**Hand-over note: driverless pallet jack**

The customer moves machine parts on steel carriers between two halls, by hand pallet truck. They want an autonomous pallet jack: a low truck with two forks that fetches a carrier, lifts it clear and sets it down alone. Plan for 200 trucks a year.

**Carriers (fixed)**
- 1700 mm deep, 1400 mm wide, open to the floor below.
- Two fork openings, each 210 mm wide and 100 mm high, 1116 mm between centres.
- The last bearer lies 1550 mm from the near edge. Behind the carrier, 250 mm of floor is free.
- Up to 1000 kg, centred 600 mm from the near edge.

**Work**
- Lift 60 mm, within 5 s.
- At least 0.9 m/s empty and 0.6 m/s laden.
- Dock within 10 mm sideways.
- Six hours on one charge. It recharges itself at docks that supply 48 V.

**Site**
- Dry indoor concrete, with 3% ramps between the halls. Carriers are neither picked up nor set down on a ramp.
- At most 2400 mm long, 1550 mm wide and 1200 mm high.
- It must turn on the spot within a circle of 2.8 m.
- At most 320 kg without load, because of the goods lift.
- No markings or reflectors. Goods and loads stand up to 850 mm high; above that, walls and racks are in plain view.
- People walk in the same aisles. ISO 3691-4 applies, and the truck must stop by itself for a person.

**Service**
- Their own fitters must be able to change a driven wheel without taking the forks off.

# The design

## What the carrier and the ramps ask

The openings allow 100 mm of height, so everything under the load must fit below a fork top of 98 mm. A fork 184 mm wide leaves 13 mm a side in the opening. It is 1800 mm long, the first 1600 mm of it flat, so it carries the last bearer and stands out 100 mm behind the carrier, where 250 mm is free.

- **Lifting:** 1000 kg plus about 67 kg of fork, 10.5 kN.
- **Ramp, laden:** at 1276 kg gross, 1276 × 9.81 × 0.03 = 376 N for the slope. An assumed 2% rolling resistance adds 250 N, so 626 N in all.
- **Ramp crest:** between castors 1815 mm apart it stands up to 13.6 mm high.

## Four choices that set the layout

| Question | Chosen | Alternative | Why it loses |
|---|---|---|---|
| What carries the load? | Chassis legs inside the forks, on castors at tips and body | Counterweight behind the heel | The length limit leaves 600 mm of body. A weight centred 300 mm behind wheels at the heel must be 1000 × 600 / 300 = 2000 kg |
| Where are the driven wheels? | In the legs, 800 mm ahead of the heel | In the body | The tips would then sweep a circle of at least 3.8 m |
| What lifts? | Rams lying in the legs, with bell cranks | Upright cylinders under the fork | 60 stroke + 23 piston + 26 gland + 9 base = 118 mm, in 81 mm |
| What presses the wheels down? | A spring plus the lifting oil | A spring alone | Set for the laden truck, two wheels push 5 kN and lift the empty one, which weighs 2.7 kN. Set for the empty truck, they grip with 2 × 445 × 0.6 = 534 N, under the 626 N asked |

The truck is therefore a U-shaped chassis under a fork weldment. Steering is by the difference in wheel speed.

## Lifting inside 81 mm

Each leg has a 40 mm ram. It pushes the rear crank, and a tie bar pulls the front one. Rollers on 90 mm arms lift the fork through track blocks; the ram works on 44 mm arms.

The worst point is the start. The pressure is 10,467 N × 90 / 43.5 over 2513 mm² of piston, 86 bar, or 98 bar with 12% losses. Relief is at 130 bar. The pump's 1.5 L/min fills the 77 cm³ of stroke in 3.1 s.

A 30 mm cross shaft joins both tie bars and keeps the forks level. Two posts guide the heel. The rams can raise the fork to 66 mm; the spare stroke takes the oil that the wheel plungers give back on a crest.

With 500 kg as a point load on one fork, the 5 mm channel sees 1.51 kNm and 77 MPa, and sags about 0.8 mm.

## Grip that grows with the load

Each wheel hangs on a 330 mm swing arm. A 25 mm plunger, 190 mm from the pivot, shares the rams' oil. At 74 bar, with the load up, it gives 3.63 kN × 190 / 330 = 2.1 kN at the wheel. Spring and weight add 0.45 kN. A reducing valve stops this at 80 bar, or 2.7 kN.

| Per wheel | Asked | Given |
|---|---|---|
| Ramp pull, laden | 313 N | 14 Nm / 42.5 mm = 329 N rated, 941 N peak |
| Grip at friction 0.6 | 941 N | 1.5 kN |
| Speed | 0.9 m/s | 3000 rpm / 12 on 85 mm = 1.1 m/s |
| Worse 6205 bearing, tyre sliding sideways | 2.7 × 19.5/34 + 1.6 × 42.5/34 = 3.5 kN | 7.8 kN static |

At peak torque the pair turns the truck with 2 × 941 × 0.598 = 1125 Nm. The castors' worst drag is estimated at 870 Nm.

The arm lets the wheel drop 15 mm and rise 14.4 mm. The rails rise to 20 mm above the floor between the castors, to clear the crest.

## Pieces and processes for 200 trucks

At this volume flat plate, bends and turned bar suit nearly everything; only the tyre needs a mould.

| Pieces | Material | Process and what it asks |
|---|---|---|
| Fork shells, heel plate, noses | S235, 3 to 8 mm | Laser, bend or roll, weld; track holes drilled after welding |
| Rails, deck, roofs | S355, 4 to 8 mm | Laser, weld; bush seats reamed in line afterwards |
| Crank plates, tie bars, arm webs | S355, 8 to 12 mm | Laser; fits finished after cutting |
| Arm floor | Wear steel 450 HB, 10 mm | Laser, welded warm; the plunger's foot rolls on it |
| Track blocks, rollers, pivot pins | 16MnCr5 | Mill or turn, case-harden, grind |
| Ram barrels, rods, wheel hubs | C45 | Turn; rods chromed |
| Glands, traction barrels | Phosphor bronze | Turn |
| Tyre | TPU | Moulded on the knurled hub |
| Hoop | S235 tube, 40 × 40 × 2 | Mandrel bending |
| Covers | DC01, 2 mm | Laser, bend, weld |
| Sensor mount | PA12 | Powder printing; no tool |

**Bought:** 400 W servo motors with brakes, 12:1 right-angle gearboxes, castors (500 kg at the body, 300 kg at the tips), power pack, valves, 48 V 45 Ah battery, drives, computer, safety controller and sensors. The battery is made to order, 234 mm high, with its terminals on a step 54 mm lower, where their leads have room. It sets the cover's top at 375 mm.

## Seeing over goods, stopping for people

A hoop carries the navigation lidar, whose window starts 970 mm above the floor. The width limit lets the hoop's feet stand outside the legs. A floor scanner and a safety edge guard the body, and a sensor looks out of each fork tip. Forks first, speed is held to 0.3 m/s. More than that is allowed only with the fork up and oil on the wheels.

## Leads, assembly and service

Motor leads and hoses run along each outer rail, through rubber-edged notches and a steel duct past the rear crank, then up through the deck. The lidar's leads run inside the hoop.

The wheel modules, rams and cranks go into the legs from below. The fork is lowered 9 mm ahead of its place, so the rollers enter the tracks' mouths, and is pushed home. The guide posts are then tightened where their bushes put them. Power pack, battery, electronics, hoop and covers follow.

To change a wheel, the fork is lowered, so that the oil holds no pressure. The truck is jacked up and a stop plate with two screws comes off. The arm then swings down with the fork in place. A second jack, set under the wheel beforehand, must let it down, since the spring still pushes.

## Check against the brief

| Target | Verdict |
|---|---|
| 1000 kg at 600 mm | Lift and castors met by calculation: 98 of 130 bar; each 300 kg tip castor carries 223 kg of payload and about 40 kg of the truck, even with no help from the driven wheels. The strength of legs, cranks and welds, with fatigue, has still to be worked out |
| 60 mm within 5 s | Met: 3.1 s |
| Carrier openings | Not shown: as drawn, 13 mm a side and only 2 mm of height to spare, which castor and weld tolerances and uneven floors reduce. These must be added up; if they exceed 2 mm, the fork top must come down |
| Last bearer at 1550 mm | Met: flat to 1600 mm |
| 0.9 and 0.6 m/s | Met body first with the fork up: limited to 1.0 and 0.7 m/s. Forks first, in a turn or with the fork down, it is held to 0.3 m/s, short of both; the customer must say whether that will do |
| 10 mm docking | To be tested |
| Six hours | Met by estimate with a new battery: with a tenth kept for releasing the brakes, 0.9 × 2160 Wh / 280 W = 6.9 h. Aged to 80%, or 36 Ah, it gives 5.6 h, so it must be larger or be replaced at 39 Ah. New, it leaves 44 W for the scanners still to be added and for errors in the 280 W, which must be measured in use |
| Recharging at 48 V | Open: the rear face has contacts, but a 48 V LiFePO4 battery charges at about 55 V or more. The customer must say what the docks deliver; for a plain 48 V, the truck needs a step-up charger |
| 3% ramps | Too thin to call met, even with the fork up: a crest asks 13.6 of the wheels' 14.4 mm of rise, before tolerances, and the slope 313 of 329 N of rated pull, on an assumed rolling resistance. Both margins must be worked out with measured values; if either falls short, the gate must be higher or the motors stronger. A lowered fork leaves the wheels only about 7 mm of rise |
| 2400 × 1550 × 1200 mm | Met: about 2144 × 1374 × 1048 mm |
| 2.8 m turning circle | Met: about 2.5 m; the castors' drag is to be tested |
| 320 kg | Met by estimate: 276 kg, to be weighed |
| View above 850 mm | Met: a raised load reaches 910 mm, under the lidar's window at 970 mm |
| ISO 3691-4, stopping for a person | Missed beside, between and ahead of the forks, where no safety-rated sensor sees a person; the rest to be assessed and tested |
| Wheel change with forks on | Met by layout; to be tried, since only its seals hold the plunger in its barrel while the arm hangs; if they let go, it needs a keeper |

Weak spots of the model as it stands:
- The gap between the forks and the legs' flanks have no person sensor, and each fork tip has only a plain one with a single narrow beam.
- A hose burst at 0.7 m/s takes grip away, and that stop may need 0.6 m on the level, and more down a ramp.
- Empty and lifting, each wheel presses with about 670 N, and the nose would lift at about 720 N. On a crest the spring adds some 120 N, so a softer spring or more weight at the tips is needed.
- The five input plugs on the control board can be swapped among themselves. That would give the buzzer and the lift control wrong signals, so the plugs must be keyed, and checked at commissioning.

To be done next; the model below has none of it yet, and both steps hold up its release:
1. Add safety scanners for the legs' flanks, the gap and the way ahead of the tips. Their places and their fields inside a carrier have to be worked out; they may widen the truck.
2. Above 0.3 m/s, let the floor scanner's stop field cover a burst down a ramp: 1276 × 0.7² / (2 × (534 − 376)) = 2.0 m, plus the reaction; this stop must first be measured on the ramp, since a friction of 0.5 instead of 0.6 makes it 4.5 m. The truck then halts for people farther off, and the scanner must sit higher, with the charging contacts moved out of its view: at the foot of a 3% ramp its beam, now 53 mm up, meets the floor after 53 / 0.03 = 1.8 m and would stop the truck.

design.py (build123d, millimetres) builds the pieces and their assembly, and ends with product, the parts list, where each made piece names the folder of its shop programs. Its other words: bodies: what moves as one, the first standing still; joins: how the copies of a body hold; joints: a tree, each at 0 in the pose drawn; stops: copies that meet at the end of a range; loops: pins that close a linkage; couples: gears, screws, belts and cables; followers: pushed along until they touch; rolls: how it runs on the floor; springs: their two ends; cables: drawn only; order: each copy with the way it comes from, and how far; show: about six seconds of the product at work; along: threaded on before the wire is fixed; carries: the load of its use; yearly: how many are made in a year; spec: the ratings, loads, sizes and flows of such a product; drives: what moves each axis; tools: tool points with their payload; tolerances: datums, sizes and fits that matter, by piece. Part 1 of 4:

FILE: design.py
"""Autonomous pallet jack for 1000 kg: a U-shaped chassis on four castors, under a fork that two rams lift by 60 mm.
Each leg holds a drive wheel on a swing arm, which a spring and the rams' oil press on the floor, so that its grip grows with the load.
x runs across the forks, y along them from the heel toward the body, z up. In a leg, u is measured outward from its middle."""

from math import acos, asin, atan2, cos, degrees, hypot, radians, sin, sqrt, tan

from build123d import *


RIGHT, LEFT = 1, -1
SIDES = (RIGHT, LEFT)
UP, DOWN, BACK, AHEAD = (0, 0, 1), (0, 0, -1), (0, 1, 0), (0, -1, 0)
ON = (Align.CENTER, Align.CENTER, Align.MIN)
UNDER = (Align.CENTER, Align.CENTER, Align.MAX)
PITCH = {3: 0.5, 4: 0.7, 5: 0.8, 6: 1, 8: 1.25, 12: 1.75}
CLEAR = {3: 3.4, 4: 4.5, 5: 5.5, 6: 6.6, 8: 9, 12: 13.5}
SINK = {4: 9, 5: 11.2, 6: 13.5}  # countersinks for ISO 10642
FINE = 1.5  # pitch of the fine threads
BREAK = 0.3  # on the cut edges that a hand meets: long plates are chamfered; large bent sheets are brushed before bending

# Forks
FORK_W, FORK_TOP, FORK_LEN, FORK_SPAN = 184, 98, 1800, 1300
CLEARANCE, STROKE = 12, 60
TRAVEL = STROKE + 6  # above the working stroke the rams keep room for the oil that the drive wheels' plungers give back
SHELL_T, SHELL_R = 5, 5
LEG_X = (FORK_SPAN - FORK_W) / 2
SHELL_UNDER = FORK_TOP - SHELL_T
NOSE_LEN, NOSE_FALL, NOSE_TAPER, NOSE_R, NOSE_DEPTH, NOSE_GAP, NOSE_EDGE = 200, 6, 11, 30, 66, 0.55, 4
BAND_T, BACKING_LAP = 3, 10
SHELL_LEN = FORK_LEN - NOSE_LEN
ARROW_W, ARROW_LEN, ARROW_AT, ARROW_R = 72, 68, 22, 3.5
HEEL_HALF, HEEL_T, HEEL_TOP = 641, 8, 230
HEEL_Y = -10  # the heel's face stands 12 ahead of cover and hoop, so a load against it rises clear of them
HEEL_BACK, HEEL_NOTCH = HEEL_Y + HEEL_T, LEG_X - FORK_W / 2 + SHELL_T
TIP_EYE_W, TIP_EYE_DOWN, HEEL_EYE_D = 20, 24, 14  # openings for the sensors
WEAR_YS, WEAR_Z, WEAR_HOLE, WEAR_STEM = (-1330, -1230), 24, 8, 8.1
WEAR_D, WEAR_T = 20, 1.5  # the wear plugs' heads leave 0.5 to the rails

# Body
BODY_HALF, BODY_REAR, BODY_TOP, BODY_CORNER, BODY_CHAMFER = 675, 315, 375, 238, 28
COVER_T, COVER_R, COVER_FRONT, COVER_SLACK = 2, 2, 2, 1
COVER_HEM_FRONT, COVER_HEM, COVER_STEP = 225, 110, 120
COVER_SCREWS = [(x, 128) for x in (-480, -160, 160, 480)]  # (x, z) on the rear face
CENTRE_HALF, CENTRE_FROM, CENTRE_TO, CENTRE_T = 180, 8, 312, 2
CENTRE_TOP = BODY_TOP + CENTRE_T
HATCH_W, HATCH_LEN = 300, 250  # opening under the centre plate
PLUG_AT, PLUG_D, PLUG_HOLE = (355, 197), 105, 90
SKIRT_T, SKIRT_R, SKIRT_TOP, SKIRT_EAR = 5, 5, 140, 15
EDGE_T, EDGE_LOW, EDGE_TOP, EDGE_R, EDGE_SIDE, EDGE_LEG = 15, 14, 38, 8, 170, 20
CHARGER_Z, CHARGER_SIZE, CHARGER_PITCH, CHARGER_STRIP = 92, (200, 50, 20), (176, 26), 11
LAMP_Z, LAMP_DEPTH = 92, 30
BUTTON_HOLE = 22.5  # IEC 60947-5-1 panel hole
ISOLATOR_AT, RESET_AT, RELEASE_AT, ISOLATOR_DEPTH, BUTTON_DEPTH = (250, 285), (330, 285), (410, 285), 50, 40  # (x, z) on the rear face
VENT_Z, VENT_SLOT, VENT_GRID = 275, (70, 5), (90, 12, 3, 5)  # for the electronics' heat and the buzzer

# Hoop and lidar
HOOP, HOOP_WALL, HOOP_CORNER, HOOP_R = 40, 2, 5, 120
HOOP_Y, HOOP_FOOT, HOOP_KNEE, HOOP_Z, HOOP_LEAN = 22, 30, 620, 885, 10
HOOP_BOLTS, HOOP_ACCESS = (85, 235), 15  # screws behind plugged holes
HOOP_OUTLET_Z, HOOP_OUTLET_D, LEAD_HOLE = 300, 24, 12  # cable holes
HOOP_BACK = HOOP_Y + HOOP / 2
WALL_FROM = HOOP_BACK + 2
TRAY_HALF, TRAY_LEN, TRAY_T, TRAY_R, TRAY_DROP, TRAY_TOE = 70, 156, 3, 3, 40, 28
TRAY_TOP = HOOP_Z + HOOP / 2 + TRAY_T
BOW_D, BOW_X, BOW_SPAN, BOW_H, BOW_R, CAGE_Y = 12, 61, 132, 134, 30, 80
CAGE_T, CAGE_LEN, CAGE_WINDOW = 3, 72, (86, 32)
LIDAR_Y, LIDAR_W, LIDAR_BASE, LIDAR_WAIST, LIDAR_EYE, LIDAR_H = 88, 106, 28, 62, 108, 116
LIDAR_SCREWS = [(x, y) for x in (-35, 35) for y in (-30, 30)]
LIDAR_PLUGS = (-32, 0)

# Fittings on the centre plate
MOUNT_X, MOUNT_W, MOUNT_WALL, MOUNT_H, MOUNT_CHIN = 27, 70, 4, 83, 48
MOUNT_FROM, MOUNT_VISOR, MOUNT_NECK, MOUNT_TO, MOUNT_RAKE = 100, 118, 188, 228, 30
MOUNT_SCREWS = [(x, y) for x in (-27, 27) for y in (122, 180)]
MOUNT_OUTLET_Y, MOUNT_OUTLET_D = 166, 40
STOP_Z, CAMERA_Y, CAMERA_PITCH = 38, 213, 45
RADIO_AT, RADIO_SIZE, RADIO_PITCH, RADIO_OUTLET = (-68, 92), (104, 60, 48), 76, 16

# Chassis
RAIL_T, RAIL_U, RAIL_TOP, RAIL_TIP, RAIL_END = 8, 77, 90, -1602, 230
DECK_FROM, DECK_UNDER, DECK_T, TOWER_TO, TOWER_TOP = 11, 110, 8, 50, 255
DECK_TOP = DECK_UNDER + DECK_T
HOOP_X = LEG_X + RAIL_U + RAIL_T + HOOP / 2
WEB_T, HEEL_BULKHEAD, BULKHEADS = 6, -6, (-443, -1340)
BELLY, BELLY_FROM, BELLY_TO, BELLY_RUN = 20, BULKHEADS[1], -300, 200  # the rails rise between the castors, where the crest of a 3% ramp stands 13.7 high
BELLY_RISE = BELLY - CLEARANCE
BAY_T, RAM_ROOF_FROM, RAM_ROOF_TO, RAM_NOTCH = 4, -395, -240, (30, -335)
KNEE_T, KNEE_UNDER, KNEE_FROM, KNEE_NOTCH = 3, 43.5, -100, (50, -31)
LANE_U, LANE_LOW, LANE_HIGH, LANE_R = 55, 16, 51, 5
CLIP_U, CLIP_Z, CLIP_YS, CLIP_T, CLIP_TAB, TIP_CLIP = 71, 52, (-915, -710, -580), 1.5, 10, (-1400, 41)
SPLITTER_AT, SPLITTER_SIZE, ACCESS_D = (-1588, 52), (24, 12, 12), 10
DUCT_FROM, DUCT_TO, DUCT_U, DUCT_LOW, DUCT_TOP, DUCT_T, DUCT_TAB, DUCT_SCREW_Z = -272, -13, 60, 16, 43, 1.5, 16, 58
DUCT_SCREWS = [(DUCT_FROM + DUCT_TAB / 2, DUCT_SCREW_Z), (DUCT_TO - DUCT_TAB / 2, DUCT_SCREW_Z)]
INNER_SCREWS = [(y, CLIP_Z + CLIP_TAB) for y in CLIP_YS]  # (y, z) of the M4 threads in each rail
TIP_CLIP_SCREW, SPLITTER_SCREW = (TIP_CLIP[0], TIP_CLIP[1] - CLIP_TAB), (SPLITTER_AT[0], SPLITTER_AT[1] - SPLITTER_SIZE[1])
OUTER_SCREWS = [*DUCT_SCREWS, TIP_CLIP_SCREW, SPLITTER_SCREW]
TIP_T, TIP_UNDER, TIP_FROM, TIP_TO, TIP_HALF = 10, 66, -1571, -1728, 45
TIP_TAPER, GUSSET_LEN, GUSSET_LOW, GUSSET_TOE = degrees(atan2(RAIL_U - TIP_HALF, RAIL_TIP - TIP_TO)), 90, 32, 60
BODY_CASTOR_Y, BODY_CASTOR = 175, dict(wheel=75, tread=24, trail=32, high=DECK_UNDER, plate=6, holes=80, race=80)
TIP_CASTOR_Y, TIP_CASTOR = -1640, dict(wheel=50, tread=18, trail=16, high=TIP_UNDER, plate=5, holes=60, race=60)
EYE_SIZE, EYE_PITCH, TIP_EYE_Y, TIP_LAMP_AT, TIP_LAMP_W = (20, 32, 20), 20, -1712, (-24, -1708), 16
HEEL_EYE_Y, HEEL_EYE_Z, SHELF_W, SHELF_TO, EYE_BAY = 20, 112, 28, 40, (45, 45)  # the bay (x, y) lets shelf and lead rise through the deck
SHELF_TOP = HEEL_EYE_Z - EYE_SIZE[2] / 2
GROMMET_HOLE, RISER, SERVICE_RISER = 40, (525, 52), (250, 215)
SCANNER_Y, SCANNER_PITCH, SCANNER_Z, SCANNER_SLOT = 266, 96, 53, (600, 26)
CHARGER_OUTLET, CHARGER_OUTLET_D, EDGE_OUTLET, EDGE_OUTLET_D = (64, CHARGER_Z), 20, (330, (EDGE_LOW + EDGE_TOP) / 2), 10

# Lift linkage
PIVOT_Z, PIVOTS, SHAFT_Y = 72, (-215, -1545), 60
ROLLER_ARM, LINK_ARM = 90, 44
SWING = degrees(asin(STROKE / ROLLER_ARM))
LINK_Y, LINK_Z = -LINK_ARM * sin(radians(SWING / 2)), -LINK_ARM * cos(radians(SWING / 2))
END_SWING = degrees(asin(TRAVEL / ROLLER_ARM)) - SWING / 2
LINK_END_Y, LINK_END_Z = LINK_ARM * sin(radians(END_SWING)), -LINK_ARM * cos(radians(END_SWING))
PIN, PIN_SLIP, BUSH_BORE, BUSH_D = 20, 19.98, 20.08, 23  # ISO 3547 wrapped bushes 20 x 23 close to 20.02 in their seats, and every pin in them is f7
SHAFT, SHAFT_SLIP, SHAFT_BUSH_BORE, SHAFT_BUSH_D = 30, 29.95, 30.08, 34  # ISO 3547 wrapped bushes 30 x 34
BUSH_OVERSIZE = 0.06
CRANK_T, CRANK_U, CRANK_HUB, CRANK_SPIGOT, HUB_SCREW_U, END_PLAY = 10, 48, 36, 28, -28, 0.5
KEEPER_D, KEEPER_W, KEEPER_R, DOG_D, DOG_LEN, DOG_SCREW_LEN = 16, 6.6, 0.5, 5.5, 2.25, 10  # a pivot pin's groove, for the dog point of an ISO 4028 M8
CRANK_BOSS, ROLLER_BOSS, LINK_BOSS = 20, 19, 17
ROLLER_D, ROLLER_W, ROLLER_U, ROLLER_BORE, ROLLER_SEAT = 32, 12, CRANK_U + CRANK_T + END_PLAY, 16, 16.04
TRACK_LEN, TRACK_W, TRACK_H, TRACK_SLOT, TRACK_MOUTH, TRACK_PLAY, TRACK_FLOAT, TRACK_PITCH, TRACK_R = 146, 16, 45, 118, 36, 0.2, 1.5, 130, 0.5
FORK_SHIFT = 9  # the fork is lowered this far ahead, the rollers pass the tracks' mouths, and it is pushed home; they stay clear of the slots' ends wherever the posts float
TRACK_U, TRACK_AT = CRANK_U + CRANK_T + TRACK_FLOAT, ROLLER_ARM + FORK_SHIFT
TRACK_DEPTH, MOUTH_TOP = ROLLER_U + ROLLER_W + TRACK_FLOAT - TRACK_U, 2 - ROLLER_D / 2
TRACK_SCREWS = [(s * (TRACK_U + TRACK_W / 2), y + TRACK_AT + e * TRACK_PITCH / 2) for y in PIVOTS for s in SIDES for e in (-1, 1)]
TIE_T, TIE_H, TIE_U, TIE_BOSS, COLLAR_D, COLLAR_T, PIN_HEAD = 8, 20, -70.2, 17.5, 26, 8, 2
BLOCK_T, LEVER_BOSS, LEVER_PIN_LEN, DOWEL = 20, 25, 44, 10
NECK_D, NECK_W, NECK_AT = 18, 7, (BLOCK_T - LEVER_PIN_LEN) / 2
SHAFT_HALF = LEG_X - RAIL_U - RAIL_T - 2
HANGER_X, HANGER_LEN, HANGER_FOOT, HANGER_PITCH = SHAFT_HALF - 1.5 * BLOCK_T - END_PLAY, 84, 12, 66
POST_AT, POST_HOLE, POST_THREAD, LUG_Z, LUG_R, STOP_D, STOP_T = (590, 40), 18, 28, 137, 28, 44, 5  # a post floats 3 each way until its screw is tight
LUG_TOP = LUG_Z + BLOCK_T
POST_TOP = LUG_TOP + TRAVEL + 2  # the rams end the travel; the washers only keep the fork from being lifted off
LIMIT_Y, LIMIT_ZS, LIMIT_T, LIMIT_W, LIMIT_FOOT, LIMIT_PITCH, LIMIT_SLOT = 82, (LUG_Z + 2, LUG_TOP + STROKE), 3, 50, 36, 34, (16.5, 12.5)

# Rams
ANCHOR_Y, ANCHOR_Z = -415, 70
RAM_RUN, RAM_FALL = PIVOTS[0] + LINK_Y - ANCHOR_Y, ANCHOR_Z - PIVOT_Z - LINK_Z
RAM_LEN = hypot(RAM_RUN, RAM_FALL)
RAM_WAY = Vector(0, RAM_RUN, -RAM_FALL).normalized()
ANCHOR_H, ANCHOR_REACH, CROSSHEAD_H, CROSSHEAD_REACH, CROSSHEAD_BUSH = 36, 45, 30, 45, 20
BORE, BARREL_D, BARREL_LEN, BARREL_BASE, STUD, STUD_LEN = 40, 52, 84, 9, 20, 18
STUD_NECK, STUD_SEAT, STUD_SEAL, STUD_COLLAR = 17.6, 21.5, 3.5, 3  # for an O-ring 17 x 2.5
STUD_MOUTH, STUD_LEAD_IN, STUD_SEAT_DEPTH = 23.3, 2.5, STUD_COLLAR + STUD_SEAL  # the lead-in rises at 20 degrees, and is wider than the ring's 22.5
GLAND_THREAD, GLAND_LEN, GLAND_HEAD, RELIEF, LEAD_IN_D, LEAD_IN = 44, 16, 10, 3, 42.5, 4.5  # the lead-in rises at 15 degrees
VENT_D, VENT_R, FILTER_D, FILTER_T, FILTER_THREAD, SPANNER_D, SPANNER_R, SPANNER_DEPTH = 2, 18.5, 5, 4, 5.5, 4, 20.5, 5
PISTON_D, ROD_BORE, ROD_D, ROD_LEN, ROD_THREAD, ROD_STUD = 39.6, 22, 21.96, 88, 16, 20
RAM_STROKE = hypot(PIVOTS[0] + LINK_END_Y - ANCHOR_Y, ANCHOR_Z - PIVOT_Z - LINK_END_Z) - RAM_LEN
PISTON_AT, GLAND_AT = RAM_LEN - CROSSHEAD_REACH - ROD_LEN, ANCHOR_REACH + BARREL_LEN - GLAND_LEN
PISTON_LEN = round(GLAND_AT - PISTON_AT - RAM_STROKE - 0.05, 1)  # it meets the gland at the end of the travel, so the relief pressure stays inside the ram
SEAL_SECTION, SEAL_W, SEAL_H, SEAL_AT = 4, 6.3, 5.7, 3  # ISO 5597 grooves for U-cups
WIPER_W, WIPER_LIP, WIPER_MOUTH = 5, 2, 5.5  # ISO 6195 type A grooves, as deep as the seals'
BAND_GROOVE, BAND_W, BAND_AT = 36.9, 4, 11.5  # ISO 10766 groove for the guide band
PORT_D, PORT_CORE, PORT_PITCH, PORT_DEPTH = 9.728, 8.6, 0.907, 9  # 1/8 pipe thread
PORT_U, GALLERY, GALLERY_AT, STUD_BORE, RESTRICTOR_BORE, RESTRICTOR_LEN, PLUG_LEN = 58, 7, 20, 5, 3.5, 7, 8
HOSE_D, HOSE_BORE, HOSE_THREAD, ADAPTOR_LEN, HOSE_END_LEN = 8, 4, 12, 17, 31  # ISO 8434-1 cone 6 L

# Swing arms
ARM_Y, ARM_Z, ARM_LEN, ARM_BOSS = -480, 60, 330, 24
BUMP, DROOP = 2.5, 2.6  # degrees: the wheel rises 14.4 and drops 15, where the crest and the foot of a 3% ramp each ask 13.6
WHEEL_Y, SPRING_Y, PLUNGER_Y, PRESS_U = ARM_Y - ARM_LEN, ARM_Y - 258, ARM_Y - 190, 42
BRACKET_U, BRACKET_T, BRACKET_LOW, BRACKET_TOP, BRACKET_FROM, SEAT_D, SEAT_DEPTH = 2, 12, 13, 72, WHEEL_Y - 40, 63.5, 6
HORN_Y, HORN_W, HORN_TOP, SOCKET_SLOT = BRACKET_FROM - 6, 14, 85, 22
FLOOR_LOW, FLOOR_T, FLOOR_FROM, FLOOR_U, CHEEK_LEN = 17, 10, SPRING_Y - 26, 73, 50
FLOOR_TOP = FLOOR_LOW + FLOOR_T
ROOF_UNDER, ROOF_T = 86, 6
TONGUE_LOW, TONGUE_TOP, TONGUE_ROOT, GATE_Y, GATE_T, GATE_W = 48, 57, 28, WHEEL_Y - 60, 8, 16  # the arm's tongue swings in the stop bulkhead's gate
BUMP_Z = ARM_Z + (TONGUE_TOP - ARM_Z) / cos(radians(BUMP)) + (ARM_Y - GATE_Y + GATE_T / 2) * tan(radians(BUMP))
DROOP_Z = ARM_Z + (TONGUE_LOW - ARM_Z) / cos(radians(DROOP)) - (ARM_Y - GATE_Y + 1.5 * GATE_T) * tan(radians(DROOP))
DROOP_HALF, DROOP_TOP, DROOP_SCREWS = 38, 48, [(e * 23, 34) for e in (-1, 1)]
SPRING_D, SPRING_WIRE, SPRING_COILS, SPRING_PRELOAD, SPIGOT_D, SPIGOT_T = 48, 5, 5.5, 34, 36, 6
SPRING_LEN = ROOF_UNDER - FLOOR_TOP
TRACTION_D, TRACTION_LEN, TRACTION_BORE, TRACTION_DEPTH, TRACTION_PITCH, TRACTION_SEAL_AT = 50, 48, 25, 43, 38, 10
TRACTION_PORT_Z, TRACTION_PORT_DEPTH, TRACTION_TURN, TRACTION_THREAD = 38, 17, 15, 12
PLUNGER_D, PLUNGER_LEN, PLUNGER_CROWN, PLUNGER_LEAD_IN = 24.95, 44, 100, 2.5
PLUNGER_RANGE = [round((ARM_Y - PLUNGER_Y) * tan(radians(angle)), 1) for angle in (-DROOP, BUMP)]

# Drive modules
WHEEL_D, WHEEL_W, WHEEL_U, HUB_D, HUB_LIP = 85, 60, 10, 69, 46
AXLE_Z = WHEEL_D / 2
BEARING_BORE, BEARING_D, BEARING_W, BEARING_RING, BEARING_SEAT = 25, 52, 15, 33.6, 51.98  # 6205, sealed, clearance C3
SEAT_N7 = (-0.039, -0.009)  # the hub's seat to ISO 286, from the bearing's diameter: the outer rings turn under the load, and so sit tight
BEARING_GAP, SHOULDER_D = 19, 31  # the bearings' middles lie 19.5 inside and 14.5 outside the tyre's
BEARING_US = (WHEEL_U + 3, WHEEL_U + 3 + BEARING_W + BEARING_GAP)
GEAR_U, GEAR_SQUARE, GEAR_FACE, GEAR_PILOT, GEAR_PCD, GEAR_SHAFT, GEAR_LEN, GEAR_RATIO = BRACKET_U - BRACKET_T / 2, 60, 1, 40, 50, 14, 110, 12
MOTOR_LEN, MOTOR_FLANGE, MOTOR_PILOT, MOTOR_PCD, MOTOR_SHAFT_LEN = 165, 8, 50, 70, 28  # 60 mm servo frame
KEY, KEYWAY_TO = 5, 9.3  # the motor's key, to DIN 6885
MOTOR_TILT = 1  # degrees: the motor's tail rises with the arm's lower edge
MOTOR_WAY = Vector(0, cos(radians(MOTOR_TILT)), sin(radians(MOTOR_TILT)))
SOCKETS, SOCKET_FROM, SOCKET_TO, SOCKET_THREAD = {"motor": (90, 17), "encoder": (130, 12)}, 28, 52, 7  # (along the motor, thread): M17 x 1 and M12 x 1
LEAD_PLUG_LEN = 27
SPINDLE_U, SPINDLE_FLANGE, SPINDLE_T, SPINDLE_BORE = GEAR_U + BRACKET_T - SEAT_DEPTH, 63, 7, 16
CIRCLIP_U, CIRCLIP_T, CIRCLIP_GROOVE, CIRCLIP_W, CIRCLIP_LAND = BEARING_US[1] + BEARING_W, 1.2, 23.9, 1.3, 1.9  # DIN 471, 25 x 1.2
CAP_T, CAP_BOSS, CAP_PCD = 5, 4, 60.5
SPLINES, SPLINE_CORE, SPLINE_W, SPLINE_LEN, SPLINE_PLAY = 6, 11, 3, 12, 0.1  # ISO 14, 6 x 11 x 14

# Power and electronics
BATTERY_AT, BATTERY_SIZE, PAD_T, STRAP_T, STRAP_W, STRAP_FOOT, UPSTAND = (-410, 173), (360, 190, 234), 3, 2, 50, 28, 30
BATTERY_STEP, BATTERY_STEP_Z = 55, 180  # length and height of the step that carries the battery's terminals
FOAM_T, FOAM_SQUEEZED = 6, 4
STRAP_PITCH, STRAP_H = BATTERY_SIZE[1] + 36, PAD_T + BATTERY_SIZE[2] + FOAM_SQUEEZED
STRAP_LEG, STRAP_END = (BATTERY_SIZE[1] + 1 + STRAP_T) / 2, BATTERY_SIZE[1] / 2 + STRAP_FOOT
BATTERY_Z = DECK_TOP + STRAP_T + PAD_T
PACK_AT, PACK_FOOT, PACK_PORT_X, PACK_PORT_ZS, BUFFER_H = (440, PLUG_AT[1]), 6, 14, {"traction": 35, "ram": 60}, 15
PACK_FEET = [(x, y) for x in (-60, 60) for y in (-60, 60)]
PACK_Z, PACK_BLOCK = DECK_TOP + BUFFER_H, (60, 104, 116)
REDUCER_Y, REDUCER_THREAD, GAUGE_Z, GAUGE_LEN, CAVITY_DEPTH = 28, 18, 95, 55, 12
GAUGE_THREAD, GAUGE_PITCH = 13.157, 1.337  # G1/4
PILLARS, PILLAR_D, SPACER_H = [(x, y) for x in (-165, 165) for y in (25, 295)], 12, 7
PANEL_HALF, PANEL_FROM, PANEL_TO, PANEL_T = 215, 14, 303, 6
PANEL_TOP = DECK_TOP + SPACER_H + PANEL_T
FLANGE_T, PLUG_H = 4, 10
COMPUTER_AT, COMPUTER_SIZE, COMPUTER_HOLES = (-125, 136), (140, 120, 55), [(x, y) for x in (-77, 77) for y in (-45, 45)]
SERVOS, SERVO_SIZE, SERVO_HOLES = [(125, 140), (185, 140)], (36, 110, 90), [(0, -62), (0, 62)]
CONTACTORS, CONTACTOR_SIZE, CONTACTOR_HOLES = [(62, 252), (125, 252)], (46, 44, 62), [(0, -29), (0, 29)]
DIN_AT, DIN_LEN, DIN_PITCH, DIN_W, DIN_H, MODULE_LEN, MODULE_H = (-95, 245), 230, 218, 35, 7.5, 84, 90  # EN 60715 top-hat rail
MODULES = {"control fuse": (-197, 17.5), "switch": (-172, 30), "12 V": (-140, 32), "24 V": (-103, 40), "safety": (-59, 45), "precharge": (-24, 22.5), "fuse": (2, 27)}  # x, width
BOARD_AT, BOARD_SIZE, BOARD_T, BOARD_LIFT = (32, 130), (124, 96), 1.6, 8
BOARD_HOLES = [(x, y) for x in (-57, 57) for y in (-43, 43)]
BOARD_Z = PANEL_TOP + BOARD_LIFT
BOARD_PLUGS = {"warning": (-40, -38), "stopped": (-20, -38), "pallet": (0, -38), "down": (20, -38), "up": (40, -38),
               "supply": (-42, 38), "safe": (-26, 38), "pump": (-10, 38), "valve": (6, 38), "computer": (23, 38), "drives": (41, 38)}


# ---------------------------------------------------------------- sketches and features

def outline(*corners):
    """A flat shape through corners (x, y) or (x, y, radius)."""
    with BuildSketch() as shape:
        Polygon(*[c[:2] for c in corners], align=None)
        for x, y, radius in (c for c in corners if len(c) == 3):
            fillet(shape.vertices().sort_by_distance((x, y, 0))[0], radius)
    return shape.sketch


def mirrored(*corners):
    """The corners of a right half, followed by those of the left one."""
    return [*corners, *[(-c[0], *c[1:]) for c in reversed(corners)]]


def half_section(*corners):
    """The half section of a turned piece, through corners (diameter, z) or (diameter, z, chamfer)."""
    with BuildSketch() as shape:
        Polygon(*[(c[0] / 2, c[1]) for c in corners], align=None)
        for d, z, size in (c for c in corners if len(c) == 3):
            chamfer(shape.vertices().sort_by_distance((d / 2, z, 0))[0], size)
    return Plane.XZ * shape.sketch


def strip(corners, thickness, radius):
    """The edge of a bent sheet, from the corners of its middle line and its inside radius."""
    with BuildSketch() as shape:
        with BuildLine():
            FilletPolyline(*corners, radius=radius + thickness / 2)
        trace(line_width=thickness)
    return shape.sketch


def hull(*bosses):
    """Round bosses (x, y, radius), listed anticlockwise, joined by their tangents."""
    points = []
    for (x0, y0, r0), (x1, y1, r1) in zip(bosses, bosses[1:] + bosses[:1]):
        a = atan2(y1 - y0, x1 - x0) - acos((r0 - r1) / hypot(x1 - x0, y1 - y0))
        points += [(x0 + r0 * cos(a), y0 + r0 * sin(a)), (x1 + r1 * cos(a), y1 + r1 * sin(a))]
    with BuildSketch() as shape:
        Polygon(*points, align=None)
        for x, y, radius in bosses:
            with Locations((x, y)):
                Circle(radius)
    return shape.sketch


def body_plan(inset, slack=0):
    """The right half of the body's plan, inset from the cover's outside: its side corner and its rear corner."""
    x = BODY_HALF - inset - slack
    y = BODY_CORNER - (inset + slack) * tan(radians(45 - BODY_CHAMFER / 2))
    rear = BODY_REAR - inset
    return (x, y), (x - (rear - y) / tan(radians(BODY_CHAMFER)), rear)


def aim(origin, way, x_way=None):
    """A place whose z points along way."""
    return Location(Plane(origin, x_dir=x_way, z_dir=way))


def around(d, count=4, start=45):
    return [(d / 2 * cos(radians(start + k * 360 / count)), d / 2 * sin(radians(start + k * 360 / count))) for k in range(count)]


def square(pitch):
    return [(x * pitch / 2, y * pitch / 2) for x in (-1, 1) for y in (-1, 1)]


def shifted(at, points):
    return [(at[0] + x, at[1] + y) for x, y in points]


def holes(d, points):
    """Round holes in the open sketch."""
    with Locations(*points):
        Circle(d / 2, mode=Mode.SUBTRACT)


def drilled(d, depth, places):
    """Holes from each place along its -z."""
    with Locations(*places):
        Cylinder(d / 2, depth, align=UNDER, mode=Mode.SUBTRACT)


def tapped(d, depth, places, pitch=None):
    """Blind threads from each place along its -z, over a core hole that is three pitches deeper."""
    pitch = pitch or PITCH[d]
    drilled(d, depth, places)
    drilled(d - pitch, depth + 3 * pitch, places)


def pipe_thread(places):
    drilled(PORT_D, PORT_DEPTH, places)
    drilled(PORT_CORE, PORT_DEPTH + 3, places)


def countersunk(d, depth, places):
    with Locations(*places):
        CounterSinkHole(CLEAR[d] / 2, SINK[d] / 2, depth, counter_sink_angle=90)


def cut_edges(part, thickness):
    """The edges that cutting leaves on both faces of a bent sheet, without those of its round holes."""
    across = lambda edge: edge.geom_type == GeomType.LINE and abs(edge.length - thickness) < 0.01
    rims = [edge for face in part.faces() if any(map(across, face.edges())) for edge in face.edges()]
    return [edge for edge in rims if not across(edge) and not edge.is_closed]


# ---------------------------------------------------------------- forks

def make_fork_shell(brushed=True):
    x, top = (FORK_W - SHELL_T) / 2, FORK_TOP - SHELL_T / 2
    with BuildPart() as part:
        with BuildSketch(Plane.XZ.offset(-HEEL_Y)):
            add(strip(mirrored((x, CLEARANCE), (x, top)), SHELL_T, SHELL_R))
        extrude(amount=SHELL_LEN)
        countersunk(6, SHELL_T, [(u, y, FORK_TOP) for u, y in TRACK_SCREWS])
        drilled(WEAR_HOLE, SHELL_T, [aim((e * FORK_W / 2, y, WEAR_Z), (e, 0, 0)) for e in SIDES for y in WEAR_YS])
        if brushed:
            chamfer(cut_edges(part, SHELL_T), BREAK)
    return part.part


def make_wear_plug():
    """Pressed into a fork's flank from inside. Its head slides on the rail at every height, so leg and fork share side forces and their steel never meets."""
    with BuildPart() as part:
        revolve(half_section((0, -WEAR_T), (WEAR_D, -WEAR_T, 1), (WEAR_D, 0), (WEAR_STEM, 0), (WEAR_STEM, SHELL_T, 0.5), (0, SHELL_T)), Axis.Z)
    return part.part


def nose_plan(inset):
    """The nose's right-hand corners, at the heel end and at the tip, inset from its outside."""
    taper = radians(NOSE_TAPER)
    root = FORK_W / 2 - inset / cos(taper)
    return (root, 0), (root - (NOSE_LEN - inset) * tan(taper), inset - NOSE_LEN)


def arrow():
    return outline(*mirrored((ARROW_W / 2, -ARROW_AT, ARROW_R)), (0, -ARROW_AT - ARROW_LEN, ARROW_R))


def make_nose_plate():
    """Its rounded rim carries the shell's bends on round the tip."""
    root, tip = nose_plan(0)
    with BuildPart() as part:
        extrude(outline(*mirrored(root, (*tip, NOSE_R))), amount=SHELL_T, dir=DOWN)
        fillet(part.edges().group_by(Axis.Z)[-1].sort_by(Axis.Y)[:-1], NOSE_EDGE)
        extrude(arrow(), amount=SHELL_T, dir=DOWN, mode=Mode.SUBTRACT)
    return part.part


def make_nose_backing():
    """Closes the nose's triangular window from below."""
    with BuildPart() as part:
        with BuildSketch(Plane.XY.offset(-SHELL_T)):
            add(arrow())
            offset(amount=BACKING_LAP)
        extrude(amount=-BAND_T)
    return part.part


def make_nose_band():
    """The nose's wall stands square to its sloping plate; its ends are cut upright and its lower edge level.
    The tip sensor stays down with the chassis, so its window is open to that edge and the beam is free at every height of the fork."""
    root, tip = nose_plan(BAND_T / 2)
    taper, fall = radians(NOSE_TAPER), radians(NOSE_FALL)
    deep = (FORK_TOP - CLEARANCE) / cos(fall) - 1
    cheek = hypot(root[0] - tip[0], tip[1]) - (NOSE_R - BAND_T / 2) * tan(radians(45 - NOSE_TAPER / 2))
    with BuildPart() as part:
        with BuildSketch(Plane.XY.offset(-SHELL_T)):
            add(strip(mirrored(root, tip), BAND_T, NOSE_R - BAND_T))
        extrude(amount=SHELL_T - deep)
        for side in SIDES:
            along = Vector(-side * sin(taper), -cos(taper), 0)
            with BuildSketch(Plane((side * root[0], 0, 0), x_dir=along, z_dir=along.cross(Vector(UP)))):
                Polygon((-1, 0), (0, 0), (deep * tan(fall), -deep), (cheek - 1, -NOSE_DEPTH), (cheek, -NOSE_DEPTH), (cheek, -deep - 1), (-1, -deep - 1), align=None)
            extrude(amount=SHELL_T, both=True, mode=Mode.SUBTRACT)
        with BuildSketch(Plane.XY.offset(-NOSE_DEPTH)):
            add(outline(*mirrored((root[0] - (cheek - 1) * sin(taper) + SHELL_T, -(cheek - 1) * cos(taper) - SHELL_T * tan(taper)),
                                  (FORK_W, -2 * NOSE_LEN))))
            add(outline(*mirrored((root[0] - (cheek - 1) * sin(taper) - SHELL_T, -(cheek - 1) * cos(taper) + SHELL_T * tan(taper)),
                                  (root[0] - (cheek - 1) * sin(taper) + SHELL_T, -(cheek - 1) * cos(taper) - SHELL_T * tan(taper)))))
        extrude(amount=-deep, mode=Mode.SUBTRACT)
        with BuildSketch(Plane.XZ.offset(NOSE_LEN)):
            with Locations((0, -NOSE_DEPTH)):
                SlotCenterToCenter(2 * (NOSE_DEPTH - TIP_EYE_DOWN), TIP_EYE_W, rotation=90)
        extrude(amount=-BAND_T, mode=Mode.SUBTRACT)
    return part.part


def make_heel_plate():
    with BuildPart() as part:
        with BuildSketch(Plane.XZ):
            add(outline(*mirrored((HEEL_NOTCH, CLEARANCE), (HEEL_NOTCH, SHELL_UNDER, SHELL_R), (HEEL_HALF, SHELL_UNDER), (HEEL_HALF, HEEL_TOP, 8))))
            holes(HEEL_EYE_D, [(0, HEEL_EYE_Z)])
        extrude(amount=-HEEL_T)
    return part.part


HEEL_EYE_SCREWS = [(0, HEEL_EYE_Y + e * EYE_PITCH / 2) for e in (-1, 1)]


def make_eye_shelf():
    """Carries the pallet sensor behind its hole in the heel, at every height of the fork."""
    with BuildPart() as part:
        with BuildSketch():
            add(outline(*mirrored((SHELF_W / 2, HEEL_BACK), (SHELF_W / 2, SHELF_TO, 3))))
            holes(3, HEEL_EYE_SCREWS)
        extrude(amount=-WEB_T)
    return part.part


def make_guide_lug():
    reach = POST_AT[1] - HEEL_BACK
    with BuildPart() as part:
        with BuildSketch():
            Circle(LUG_R)
            Rectangle(2 * LUG_R, reach, align=(Align.CENTER, Align.MAX))
            Circle(SHAFT_BUSH_D / 2, mode=Mode.SUBTRACT)
        extrude(amount=BLOCK_T)
        chamfer([e for e in part.edges().filter_by(GeomType.CIRCLE).group_by(Axis.Z)[-1] if e.radius < LUG_R - 1], 0.5)
    return part.part


def make_track_block():
    """The roller enters by the mouth and runs in the blind slot beside it; the block's length lies along x, its top toward +y."""
    top = SHELL_UNDER - PIVOT_Z
    with BuildPart() as part:
        with BuildSketch():
            with Locations((0, top - TRACK_H / 2)):
                Rectangle(TRACK_LEN, TRACK_H)
        extrude(amount=-TRACK_W)
        with BuildSketch():
            with Locations((0, -TRACK_PLAY / 2)):
                SlotOverall(TRACK_SLOT, ROLLER_D + TRACK_PLAY)
        extrude(amount=-TRACK_DEPTH, mode=Mode.SUBTRACT)
        fillet(part.faces().filter_by(Plane.XY).sort_by(Axis.Z)[1].edges(), TRACK_R)
        with BuildSketch():
            add(outline(*mirrored((TRACK_MOUTH / 2, -TRACK_H), (TRACK_MOUTH / 2, MOUTH_TOP, TRACK_R))))
        extrude(amount=-TRACK_W, mode=Mode.SUBTRACT)
        tapped(6, 14, [aim((e * TRACK_PITCH / 2, top, -TRACK_W / 2), BACK) for e in (-1, 1)])
    return part.part


# ---------------------------------------------------------------- chassis weldment

RAIL_SEATS = [*[(y, PIVOT_Z) for y in PIVOTS], (ANCHOR_Y, ANCHOR_Z), (ARM_Y, ARM_Z)]


def rail(rear_corners, threads, facing):
    """threads: the (y, z) of each size of thread; facing: the other rail's screws, which a driver reaches through this one."""
    with BuildPart() as part:
        with BuildSketch(Plane.YZ):
            add(outline((DECK_FROM, RAIL_TOP, 2), (RAIL_TIP, RAIL_TOP, 6), (RAIL_TIP, CLEARANCE, 20),
                        (BELLY_FROM - BELLY_RUN, CLEARANCE), (BELLY_FROM, BELLY), (BELLY_TO, BELLY), (BELLY_TO + BELLY_RUN, CLEARANCE), *rear_corners))
            holes(BUSH_D, RAIL_SEATS)
            holes(ACCESS_D, facing)
            for d, places in threads.items():
                holes(d, places)
        extrude(amount=RAIL_T / 2, both=True)
    return part.part


def make_outer_rail():
    """Its tower carries the hoop."""
    return rail([(RAIL_END, CLEARANCE, 6), (RAIL_END, DECK_UNDER), (TOWER_TO, DECK_UNDER), (TOWER_TO, TOWER_TOP, 6), (DECK_FROM, TOWER_TOP, 6)],
                {8: [(HOOP_Y, z) for z in HOOP_BOLTS], 4: OUTER_SCREWS}, INNER_SCREWS)


def make_inner_rail():
    """The lever's pin swings in the notch."""
    half, top = LINK_END_Y + PIN / 2 + 4, PIVOT_Z + LINK_END_Z + PIN / 2 + 4
    return rail([(SHAFT_Y - half, CLEARANCE), (SHAFT_Y - half, top, 10), (SHAFT_Y + half, top, 10), (SHAFT_Y + half, CLEARANCE),
                 (RAIL_END, CLEARANCE, 6), (RAIL_END, DECK_UNDER), (DECK_FROM, DECK_UNDER)], {4: INNER_SCREWS}, OUTER_SCREWS)


TIE_NOTCH = TIE_U + TIE_T / 2 + 3


def make_bulkhead(rise=BELLY_RISE):
    """The lowered fork rests on its top edge. The tie bar passes on one side, hoses and cables on the other."""
    tie_top, foot, low, high = PIVOT_Z + LINK_Z + TIE_BOSS, CLEARANCE + rise, LANE_LOW + rise, LANE_HIGH + rise
    with BuildPart() as part:
        with BuildSketch(Plane.XZ):
            add(outline((TIE_NOTCH, foot), (RAIL_U, foot), (RAIL_U, low), (LANE_U, low, LANE_R), (LANE_U, high, LANE_R), (RAIL_U, high),
                        (RAIL_U, SHELL_UNDER), (-RAIL_U, SHELL_UNDER), (-RAIL_U, tie_top), (TIE_NOTCH, tie_top, 4)))
        extrude(amount=WEB_T / 2, both=True)
    return part.part


def make_heel_bulkhead():
    """Stands where the rails have their full depth."""
    return make_bulkhead(0)


def make_stop_bulkhead():
    """The top of its gate is the swing arm's bump stop. The tie bar and the tip's lead pass in its notch."""
    near, far, notch = BRACKET_U - GATE_W / 2, BRACKET_U + GATE_W / 2, CLIP_Z + 8
    with BuildPart() as part:
        with BuildSketch(Plane.XZ):
            add(outline((TIE_NOTCH, BELLY), (near, BELLY, 3), (near, BUMP_Z, 1.5), (far, BUMP_Z, 1.5), (far, BELLY, 3), (RAIL_U, BELLY),
                        (RAIL_U, SHELL_UNDER), (-RAIL_U, SHELL_UNDER), (-RAIL_U, notch), (TIE_NOTCH, notch, 4)))
            holes(8, shifted((BRACKET_U, 0), DROOP_SCREWS))
        extrude(amount=GATE_T / 2, both=True)
    return part.part


BARREL_SCREWS = shifted((PRESS_U, PLUNGER_Y), around(TRACTION_PITCH, 2, -TRACTION_TURN))
SPIGOT_HOLES, BARREL_HOLES = mirrored((PRESS_U, SPRING_Y)), mirrored(*BARREL_SCREWS)


# The three roofs and the knee plate close each leg's bays, so that its two rails bend sideways as one beam: 1 kN at the tyre moves the arm's pivot 0.7.
def make_drive_roof():
    """The spring and the traction barrel press against it. It has their holes on both sides, and so fits either leg."""
    with BuildPart() as part:
        with BuildSketch():
            add(outline(*mirrored((RAIL_U, FLOOR_FROM), (RAIL_U, BULKHEADS[0] - WEB_T / 2))))
            holes(6, SPIGOT_HOLES)
        extrude(amount=ROOF_T)
        countersunk(5, ROOF_T, [(u, y, ROOF_T) for u, y in BARREL_HOLES])
    return part.part


def make_front_roof():
    with BuildPart() as part:
        with BuildSketch():
            add(outline(*mirrored((RAIL_U, BULKHEADS[1] + WEB_T / 2), (RAIL_U, GATE_Y - GATE_T / 2))))
        extrude(amount=BAY_T)
    return part.part


def make_ram_roof():
    """The ram's barrel rises into its notch."""
    with BuildPart() as part:
        with BuildSketch():
            add(outline(*mirrored((*RAM_NOTCH, 20), (RAM_NOTCH[0], RAM_ROOF_FROM, 3), (RAIL_U, RAM_ROOF_FROM), (RAIL_U, RAM_ROOF_TO))))
        extrude(amount=BAY_T)
    return part.part


def make_knee_plate():
    """Braces the leg's root, under the rear tracks and over duct and tie bar. A corner leaves room for the duct's tab and the lane's trim."""
    with BuildPart() as part:
        with BuildSketch():
            add(outline(*mirrored((RAIL_U, KNEE_FROM), (RAIL_U, KNEE_NOTCH[1]), (*KNEE_NOTCH, 3), (KNEE_NOTCH[0], HEEL_BULKHEAD - WEB_T / 2))))
        extrude(amount=KNEE_T)
    return part.part


TIP_SCREWS = [(u, y + e * EYE_PITCH / 2) for u, y in ((0, TIP_EYE_Y), TIP_LAMP_AT) for e in (-1, 1)]


def make_tip_plate():
    """It is turned over for the left leg."""
    with BuildPart() as part:
        with BuildSketch():
            add(outline(*mirrored((RAIL_U, TIP_FROM), (RAIL_U, RAIL_TIP), (TIP_HALF, TIP_TO, 10))))
            holes(6, shifted((0, TIP_CASTOR_Y), square(TIP_CASTOR["holes"])))
            holes(3, TIP_SCREWS)
        extrude(amount=TIP_T / 2, both=True)
    return part.part


def make_tip_gusset():
    """Carries a rail on along the tip plate's edge, past the castor."""
    top = TIP_UNDER + TIP_T
    with BuildPart() as part:
        with BuildSketch(Plane.YZ):
            add(outline((0, top), (-GUSSET_LEN, top, 2), (-GUSSET_LEN, GUSSET_TOE, 6), (0, GUSSET_LOW)))
        extrude(amount=WEB_T / 2, both=True)
    return part.part


def make_lead_duct(brushed=True):
    """Keeps hoses and cables off the rear crank, its track and the floor; the outer rail closes its open side."""
    mid, half = DUCT_T / 2, (DUCT_TO - DUCT_FROM) / 2
    with BuildPart() as part:
        with BuildSketch(Plane.XZ):
            add(strip([(RAIL_U - END_PLAY, DUCT_LOW + mid), (DUCT_U + mid, DUCT_LOW + mid), (DUCT_U + mid, DUCT_TOP - mid), (RAIL_U - mid, DUCT_TOP - mid),
                       (RAIL_U - mid, DUCT_SCREW_Z + DUCT_TAB / 2)], DUCT_T, DUCT_T))
        extrude(amount=half, both=True)
        with Locations((RAIL_U, 0, DUCT_TOP - 2 * DUCT_T)):
            Box(4 * DUCT_T, 2 * (half - DUCT_TAB), RAIL_TOP, align=ON, mode=Mode.SUBTRACT)
        drilled(CLEAR[4], DUCT_T, [aim((RAIL_U, e * (half - DUCT_TAB / 2), DUCT_SCREW_Z), (1, 0, 0)) for e in (-1, 1)])
        if brushed:
            chamfer([edge for edge in cut_edges(part, DUCT_T) if abs(edge.center().Y) > half - 1 or edge.center().Z < DUCT_LOW + 2 * DUCT_T], BREAK)
    return part.part


CASTOR_SCREWS = [p for s in SIDES for p in shifted((s * LEG_X, BODY_CASTOR_Y), square(BODY_CASTOR["holes"]))]
HANGER_SCREWS = [(s * HANGER_X, SHAFT_Y + e * HANGER_PITCH / 2) for s in SIDES for e in (-1, 1)]
STRAP_SCREWS = [(BATTERY_AT[0], BATTERY_AT[1] + e * STRAP_PITCH / 2) for e in (-1, 1)]
LIMIT_SCREWS = [(POST_AT[0] + e * LIMIT_PITCH / 2, LIMIT_Y + LIMIT_FOOT - 10) for e in (-1, 1)]
SCANNER_SCREWS = [(e * SCANNER_PITCH / 2, SCANNER_Y) for e in (-1, 1)]
POSTS = [(s * POST_AT[0], POST_AT[1]) for s in SIDES]
GROMMETS = [RISER, (-RISER[0], RISER[1]), SERVICE_RISER]


def make_deck():
    side, rear = body_plan(COVER_T + SKIRT_T, COVER_SLACK)
    tower = LEG_X + RAIL_U
    with BuildPart() as part:
        with BuildSketch():
            add(outline(*mirrored((*EYE_BAY, 6), (EYE_BAY[0], DECK_FROM), (tower, DECK_FROM), (tower, TOWER_TO), (side[0], TOWER_TO), (*side, SKIRT_R), (*rear, SKIRT_R))))
            holes(GROMMET_HOLE, GROMMETS)
            holes(POST_HOLE, POSTS)
            holes(CLEAR[5], PILLARS)
            holes(8, HANGER_SCREWS)
            holes(6, CASTOR_SCREWS + STRAP_SCREWS + shifted(PACK_AT, PACK_FEET))
            holes(5, LIMIT_SCREWS + SCANNER_SCREWS)
        extrude(amount=DECK_T)
    return part.part


def make_front_wall():
    half = LEG_X - RAIL_U - RAIL_T
    with BuildPart() as part:
        with BuildSketch(Plane.XZ):
            add(outline(*mirrored((half, CLEARANCE), (half, DECK_UNDER), (EYE_BAY[0], DECK_UNDER), (EYE_BAY[0], SHELF_TOP - 2 * WEB_T, 4))))
        extrude(amount=-WEB_T)
    return part.part


def rear_face(x, z, inset=0):
    return aim((x, BODY_REAR - inset, z), BACK, (1, 0, 0))


def corner_face(side, inset=0):
    """The middle of one of the skirt's slanted corners, at the lamps' height."""
    (x0, y0), (x1, y1) = body_plan(COVER_T, COVER_SLACK)
    way = Vector(side * sin(radians(BODY_CHAMFER)), cos(radians(BODY_CHAMFER)), 0)
    return aim(Vector(side * (x0 + x1) / 2, (y0 + y1) / 2, LAMP_Z) - way * inset, way)


CHARGER_HOLES = [(x * CHARGER_PITCH[0] / 2, z * CHARGER_PITCH[1] / 2) for x in (-1, 1) for z in (-1, 1)]

CHARGER_SCREWS = shifted((0, CHARGER_Z), CHARGER_HOLES)


def make_skirt(brushed=True):
    """The black base of the body; its tall ends fill the steps in the cover."""
    side, rear = body_plan(COVER_T + SKIRT_T / 2, COVER_SLACK)
    with BuildPart() as part:
        with BuildSketch(Plane.XY.offset(CLEARANCE)):
            add(strip(mirrored((side[0], WALL_FROM), side, rear), SKIRT_T, SKIRT_R))
        extrude(amount=COVER_HEM_FRONT + SKIRT_EAR - CLEARANCE)
        with BuildSketch(Plane.YZ):
            add(outline((COVER_STEP + SKIRT_EAR, SKIRT_TOP, 8), (2 * BODY_REAR, SKIRT_TOP), (2 * BODY_REAR, BODY_TOP), (COVER_STEP + SKIRT_EAR, BODY_TOP)))
        extrude(amount=BODY_HALF, both=True, mode=Mode.SUBTRACT)
        with BuildSketch(Plane.XZ.offset(-BODY_REAR)):
            with Locations((0, SCANNER_Z)):
                SlotOverall(*SCANNER_SLOT)
            for at, d in ((CHARGER_OUTLET, CHARGER_OUTLET_D), (EDGE_OUTLET, EDGE_OUTLET_D)):
                with Locations(at):
                    Circle(d / 2)
            with Locations(*COVER_SCREWS, *CHARGER_SCREWS):
                Circle(5 / 2)
        extrude(amount=2 * SKIRT_T, mode=Mode.SUBTRACT)
        drilled(BUTTON_HOLE, SKIRT_T, [corner_face(s) for s in SIDES])
        if brushed:
            chamfer(cut_edges(part, SKIRT_T), BREAK)
    return part.part


# ---------------------------------------------------------------- lift linkage

def make_crank_plate():
    with BuildPart() as part:
        with BuildSketch(Plane.YZ):
            add(hull((0, 0, CRANK_BOSS), (LINK_Y, LINK_Z, LINK_BOSS), (ROLLER_ARM, 0, ROLLER_BOSS)))
            holes(CRANK_SPIGOT + 0.2, [(0, 0)])
            holes(BUSH_D, [(ROLLER_ARM, 0)])
            holes(PIN, [(LINK_Y, LINK_Z)])
        extrude(amount=CRANK_T / 2, both=True)
        drilled(6, LINK_BOSS + 2, [aim((0, LINK_Y - LINK_BOSS - 2, LINK_Z), AHEAD)])
    return part.part


def make_crank_hub():
    """Also the hub of a swing arm."""
    end = RAIL_U - END_PLAY
    with BuildPart() as part:
        revolve(half_section((PIN, -end, 0.5), (CRANK_SPIGOT, -end, 0.5), (CRANK_SPIGOT, -CRANK_U), (CRANK_HUB, -CRANK_U), (CRANK_HUB, CRANK_U),
                             (CRANK_SPIGOT, CRANK_U), (CRANK_SPIGOT, end, 0.5), (PIN, end, 0.5)), Axis.Z)
        drilled(8, CRANK_HUB / 2, [aim((CRANK_HUB / 2, 0, HUB_SCREW_U), (1, 0, 0))])
    return part.part


def pin(d, length):
    with BuildPart() as part:
        Cylinder(d / 2, length)
        chamfer(part.edges().filter_by(GeomType.CIRCLE), 1)
    return part.part


KEEPERS = [(u - KEEPER_W / 2, u + KEEPER_W / 2) for u in (HUB_SCREW_U, -HUB_SCREW_U)]


def make_pivot_pin():
    """The dog point of a set screw stands in a groove, so it can't walk; with two grooves, it goes in either way round. The hub bridges them."""
    end = RAIL_U + RAIL_T
    grooves = [corner for near, far in KEEPERS for corner in ((PIN_SLIP, near), (KEEPER_D, near), (KEEPER_D, far), (PIN_SLIP, far))]
    with BuildPart() as part:
        revolve(half_section((0, -end), (PIN_SLIP, -end, 1), *grooves, (PIN_SLIP, end, 1), (0, end)), Axis.Z)
        fillet(part.edges().filter_by(GeomType.CIRCLE).group_by(SortBy.RADIUS)[0], KEEPER_R)
    return part.part


def make_roller_pin():
    """Turns in the crank plates' bushes, with a roller pressed on each end."""
    end = ROLLER_U + ROLLER_W
    with BuildPart() as part:
        revolve(half_section((0, -end), (ROLLER_SEAT, -end, 0.5), (ROLLER_SEAT, -ROLLER_U), (PIN_SLIP, -ROLLER_U, 0.5), (PIN_SLIP, ROLLER_U, 0.5), (ROLLER_SEAT, ROLLER_U),
                             (ROLLER_SEAT, end, 0.5), (0, end)), Axis.Z)
    return part.part


def make_lever_pin():
    """The lever's set screw enters its groove."""
    end, near, far = LEVER_PIN_LEN / 2, NECK_AT - NECK_W / 2, NECK_AT + NECK_W / 2
    with BuildPart() as part:
        revolve(half_section((0, -end), (PIN_SLIP, -end, 1), (PIN_SLIP, near), (NECK_D, near), (NECK_D, far), (PIN_SLIP, far), (PIN_SLIP, end, 1), (0, end)), Axis.Z)
    return part.part


def make_link_pin():
    """Slides through both crank plates and is locked in the outer one; the tie bar runs between its head and the collar."""
    end, head = CRANK_U + CRANK_T, TIE_U - TIE_T / 2 - 0.2
    with BuildPart() as part:
        revolve(half_section((0, head - PIN_HEAD), (COLLAR_D, head - PIN_HEAD, 0.3), (COLLAR_D, head), (PIN_SLIP, head), (PIN_SLIP, end, 1), (0, end)), Axis.Z)
    return part.part


def ring(bore, outside, length, edge=0.5):
    with BuildPart() as part:
        revolve(half_section((bore, 0, edge), (outside, 0, edge), (outside, length, edge), (bore, length, edge)), Axis.Z)
    return part.part


def make_roller():
    return ring(ROLLER_BORE, ROLLER_D, ROLLER_W)


def make_collar():
    return ring(PIN + 0.2, COLLAR_D, COLLAR_T, 0.3)


def make_tie_bar():
    eyes = [(y, 0) for y in (*PIVOTS, SHAFT_Y)]
    with BuildPart() as part:
        with BuildSketch(Plane.YZ) as shape:
            with Locations(((SHAFT_Y + PIVOTS[1]) / 2, 0)):
                Rectangle(SHAFT_Y - PIVOTS[1], TIE_H)
            with Locations(*eyes):
                Circle(TIE_BOSS)
            fillet([v for v in shape.vertices() if abs(abs(v.Y) - TIE_H / 2) < 0.01], 20)
            holes(BUSH_D, eyes)
        extrude(amount=TIE_T / 2, both=True)
    return part.part


def make_cross_shaft():
    with BuildPart() as part:
        add(pin(SHAFT_SLIP, 2 * SHAFT_HALF))
        drilled(DOWEL, SHAFT, [aim((SHAFT / 2, 0, s * (SHAFT_HALF - BLOCK_T / 2)), (1, 0, 0)) for s in SIDES])
    return part.part


def make_lever():
    """Its arm points along -y; the dowel and the pin's set screw lie along x."""
    with BuildPart() as part:
        with BuildSketch():
            add(hull((0, 0, LEVER_BOSS), (0, -LINK_ARM, LINK_BOSS)))
            holes(SHAFT, [(0, 0)])
            holes(PIN, [(0, -LINK_ARM)])
        extrude(amount=BLOCK_T / 2, both=True)
        drilled(DOWEL, 2 * LEVER_BOSS + 2, [aim((LEVER_BOSS + 1, 0, 0), (1, 0, 0))])
        drilled(6, LINK_BOSS + 2, [aim((LINK_BOSS + 2, -LINK_ARM, 0), (1, 0, 0))])
    return part.part


def make_shaft_hanger():
    top, foot = DECK_UNDER - PIVOT_Z, DECK_UNDER - PIVOT_Z - HANGER_FOOT
    with BuildPart() as part:
        with BuildSketch():
            add(outline(*mirrored((LEVER_BOSS - 1, 0), (LEVER_BOSS - 1, foot, 2), (HANGER_LEN / 2, foot), (HANGER_LEN / 2, top))))
            Circle(LEVER_BOSS - 1)
            Circle(SHAFT_BUSH_D / 2, mode=Mode.SUBTRACT)
        extrude(amount=BLOCK_T / 2, both=True)
        chamfer([e for e in part.edges().filter_by(GeomType.CIRCLE).group_by(Axis.Z)[-1] if e.is_closed], 0.5)
        drilled(CLEAR[8], HANGER_FOOT, [aim((e * HANGER_PITCH / 2, top, 0), BACK) for e in (-1, 1)])
    return part.part


def make_guide_post():
    length = POST_TOP - DECK_TOP
    with BuildPart() as part:
        revolve(half_section((0, 0), (SHAFT_SLIP, 0, 0.5), (SHAFT_SLIP, length, 1), (0, length)), Axis.Z)
        tapped(12, POST_THREAD, [aim((0, 0, 0), DOWN), aim((0, 0, length), UP)])
    return part.part


def make_stop_washer():
    """One lies on each post, and one bridges the deck's wide hole under it."""
    with BuildPart() as part:
        with BuildSketch():
            Circle(STOP_D / 2)
            holes(CLEAR[12], [(0, 0)])
        extrude(amount=STOP_T)
    return part.part


def make_limit_bracket():
    """Holds the two inductive switches behind the right guide lug; each can be set 2 mm up or down in its slot."""
    height = LIMIT_ZS[1] + 18 - DECK_TOP
    with BuildPart() as part:
        with BuildSketch(Plane.YZ):
            add(strip([(LIMIT_FOOT, LIMIT_T / 2), (LIMIT_T / 2, LIMIT_T / 2), (LIMIT_T / 2, height)], LIMIT_T, LIMIT_T))
        extrude(amount=LIMIT_W / 2, both=True)
        with BuildSketch(Plane.XZ):
            with Locations(*[(0, z - DECK_TOP) for z in LIMIT_ZS]):
                SlotOverall(*LIMIT_SLOT, rotation=90)
        extrude(amount=-LIMIT_T, mode=Mode.SUBTRACT)
        drilled(CLEAR[5], LIMIT_T, [(x - POST_AT[0], y - LIMIT_Y, LIMIT_T) for x, y in LIMIT_SCREWS])
    return part.part


# ---------------------------------------------------------------- rams, each piece along its z

def make_anchor_block():
    """Takes the hose beside the barrel, and leads the oil through a plugged gallery into the stud, so the barrel seats at any angle. It is turned over for the left leg."""
    half = RAIL_U - END_PLAY
    face, port, end = [(0, 0, ANCHOR_REACH)], [(PORT_U, 0, ANCHOR_REACH)], [aim((half, 0, GALLERY_AT), (1, 0, 0))]
    with BuildPart() as part:
        with BuildSketch(Plane.YZ):
            with Locations((0, (ANCHOR_REACH - ANCHOR_H / 2) / 2)):
                Rectangle(ANCHOR_H, ANCHOR_REACH + ANCHOR_H / 2)
            holes(PIN, [(0, 0)])
        extrude(amount=half, both=True)
        tapped(STUD, STUD_LEN + 2.5, face, FINE)
        drilled(STUD_SEAT, STUD_SEAT_DEPTH, face)
        with Locations(*face):
            Cone(STUD_SEAT / 2, STUD_MOUTH / 2, STUD_LEAD_IN, align=UNDER, mode=Mode.SUBTRACT)
        pipe_thread(port + end)
        drilled(GALLERY, ANCHOR_REACH - GALLERY_AT, port)
        drilled(GALLERY, half, end)
        drilled(8, ANCHOR_H, [aim((HUB_SCREW_U, -ANCHOR_H / 2, 0), AHEAD)])
    return part.part


def make_ram_barrel():
    """The restrictor valve sits in its stud, behind every hose and joint that could fail. The stud's collar carries the O-ring past the seat's lead-in."""
    thread, collar = BARREL_LEN - GLAND_LEN, STUD_SEAT - 0.1
    with BuildPart() as part:
        revolve(half_section((STUD_BORE, -STUD_LEN), (STUD, -STUD_LEN, 1), (STUD, -STUD_SEAT_DEPTH), (STUD_NECK, -STUD_SEAT_DEPTH), (STUD_NECK, -STUD_COLLAR),
                             (collar, -STUD_COLLAR), (collar, 0), (BARREL_D, 0, 1), (BARREL_D, BARREL_LEN, 0.5),
                             (GLAND_THREAD, BARREL_LEN), (GLAND_THREAD, thread), (GLAND_THREAD + 0.4, thread), (GLAND_THREAD + 0.4, thread - RELIEF),
                             (LEAD_IN_D, thread - RELIEF), (BORE, thread - RELIEF - LEAD_IN), (BORE, BARREL_BASE), (STUD_BORE, BARREL_BASE)), Axis.Z)
        pipe_thread([aim((0, 0, -STUD_LEN), DOWN)])
    return part.part
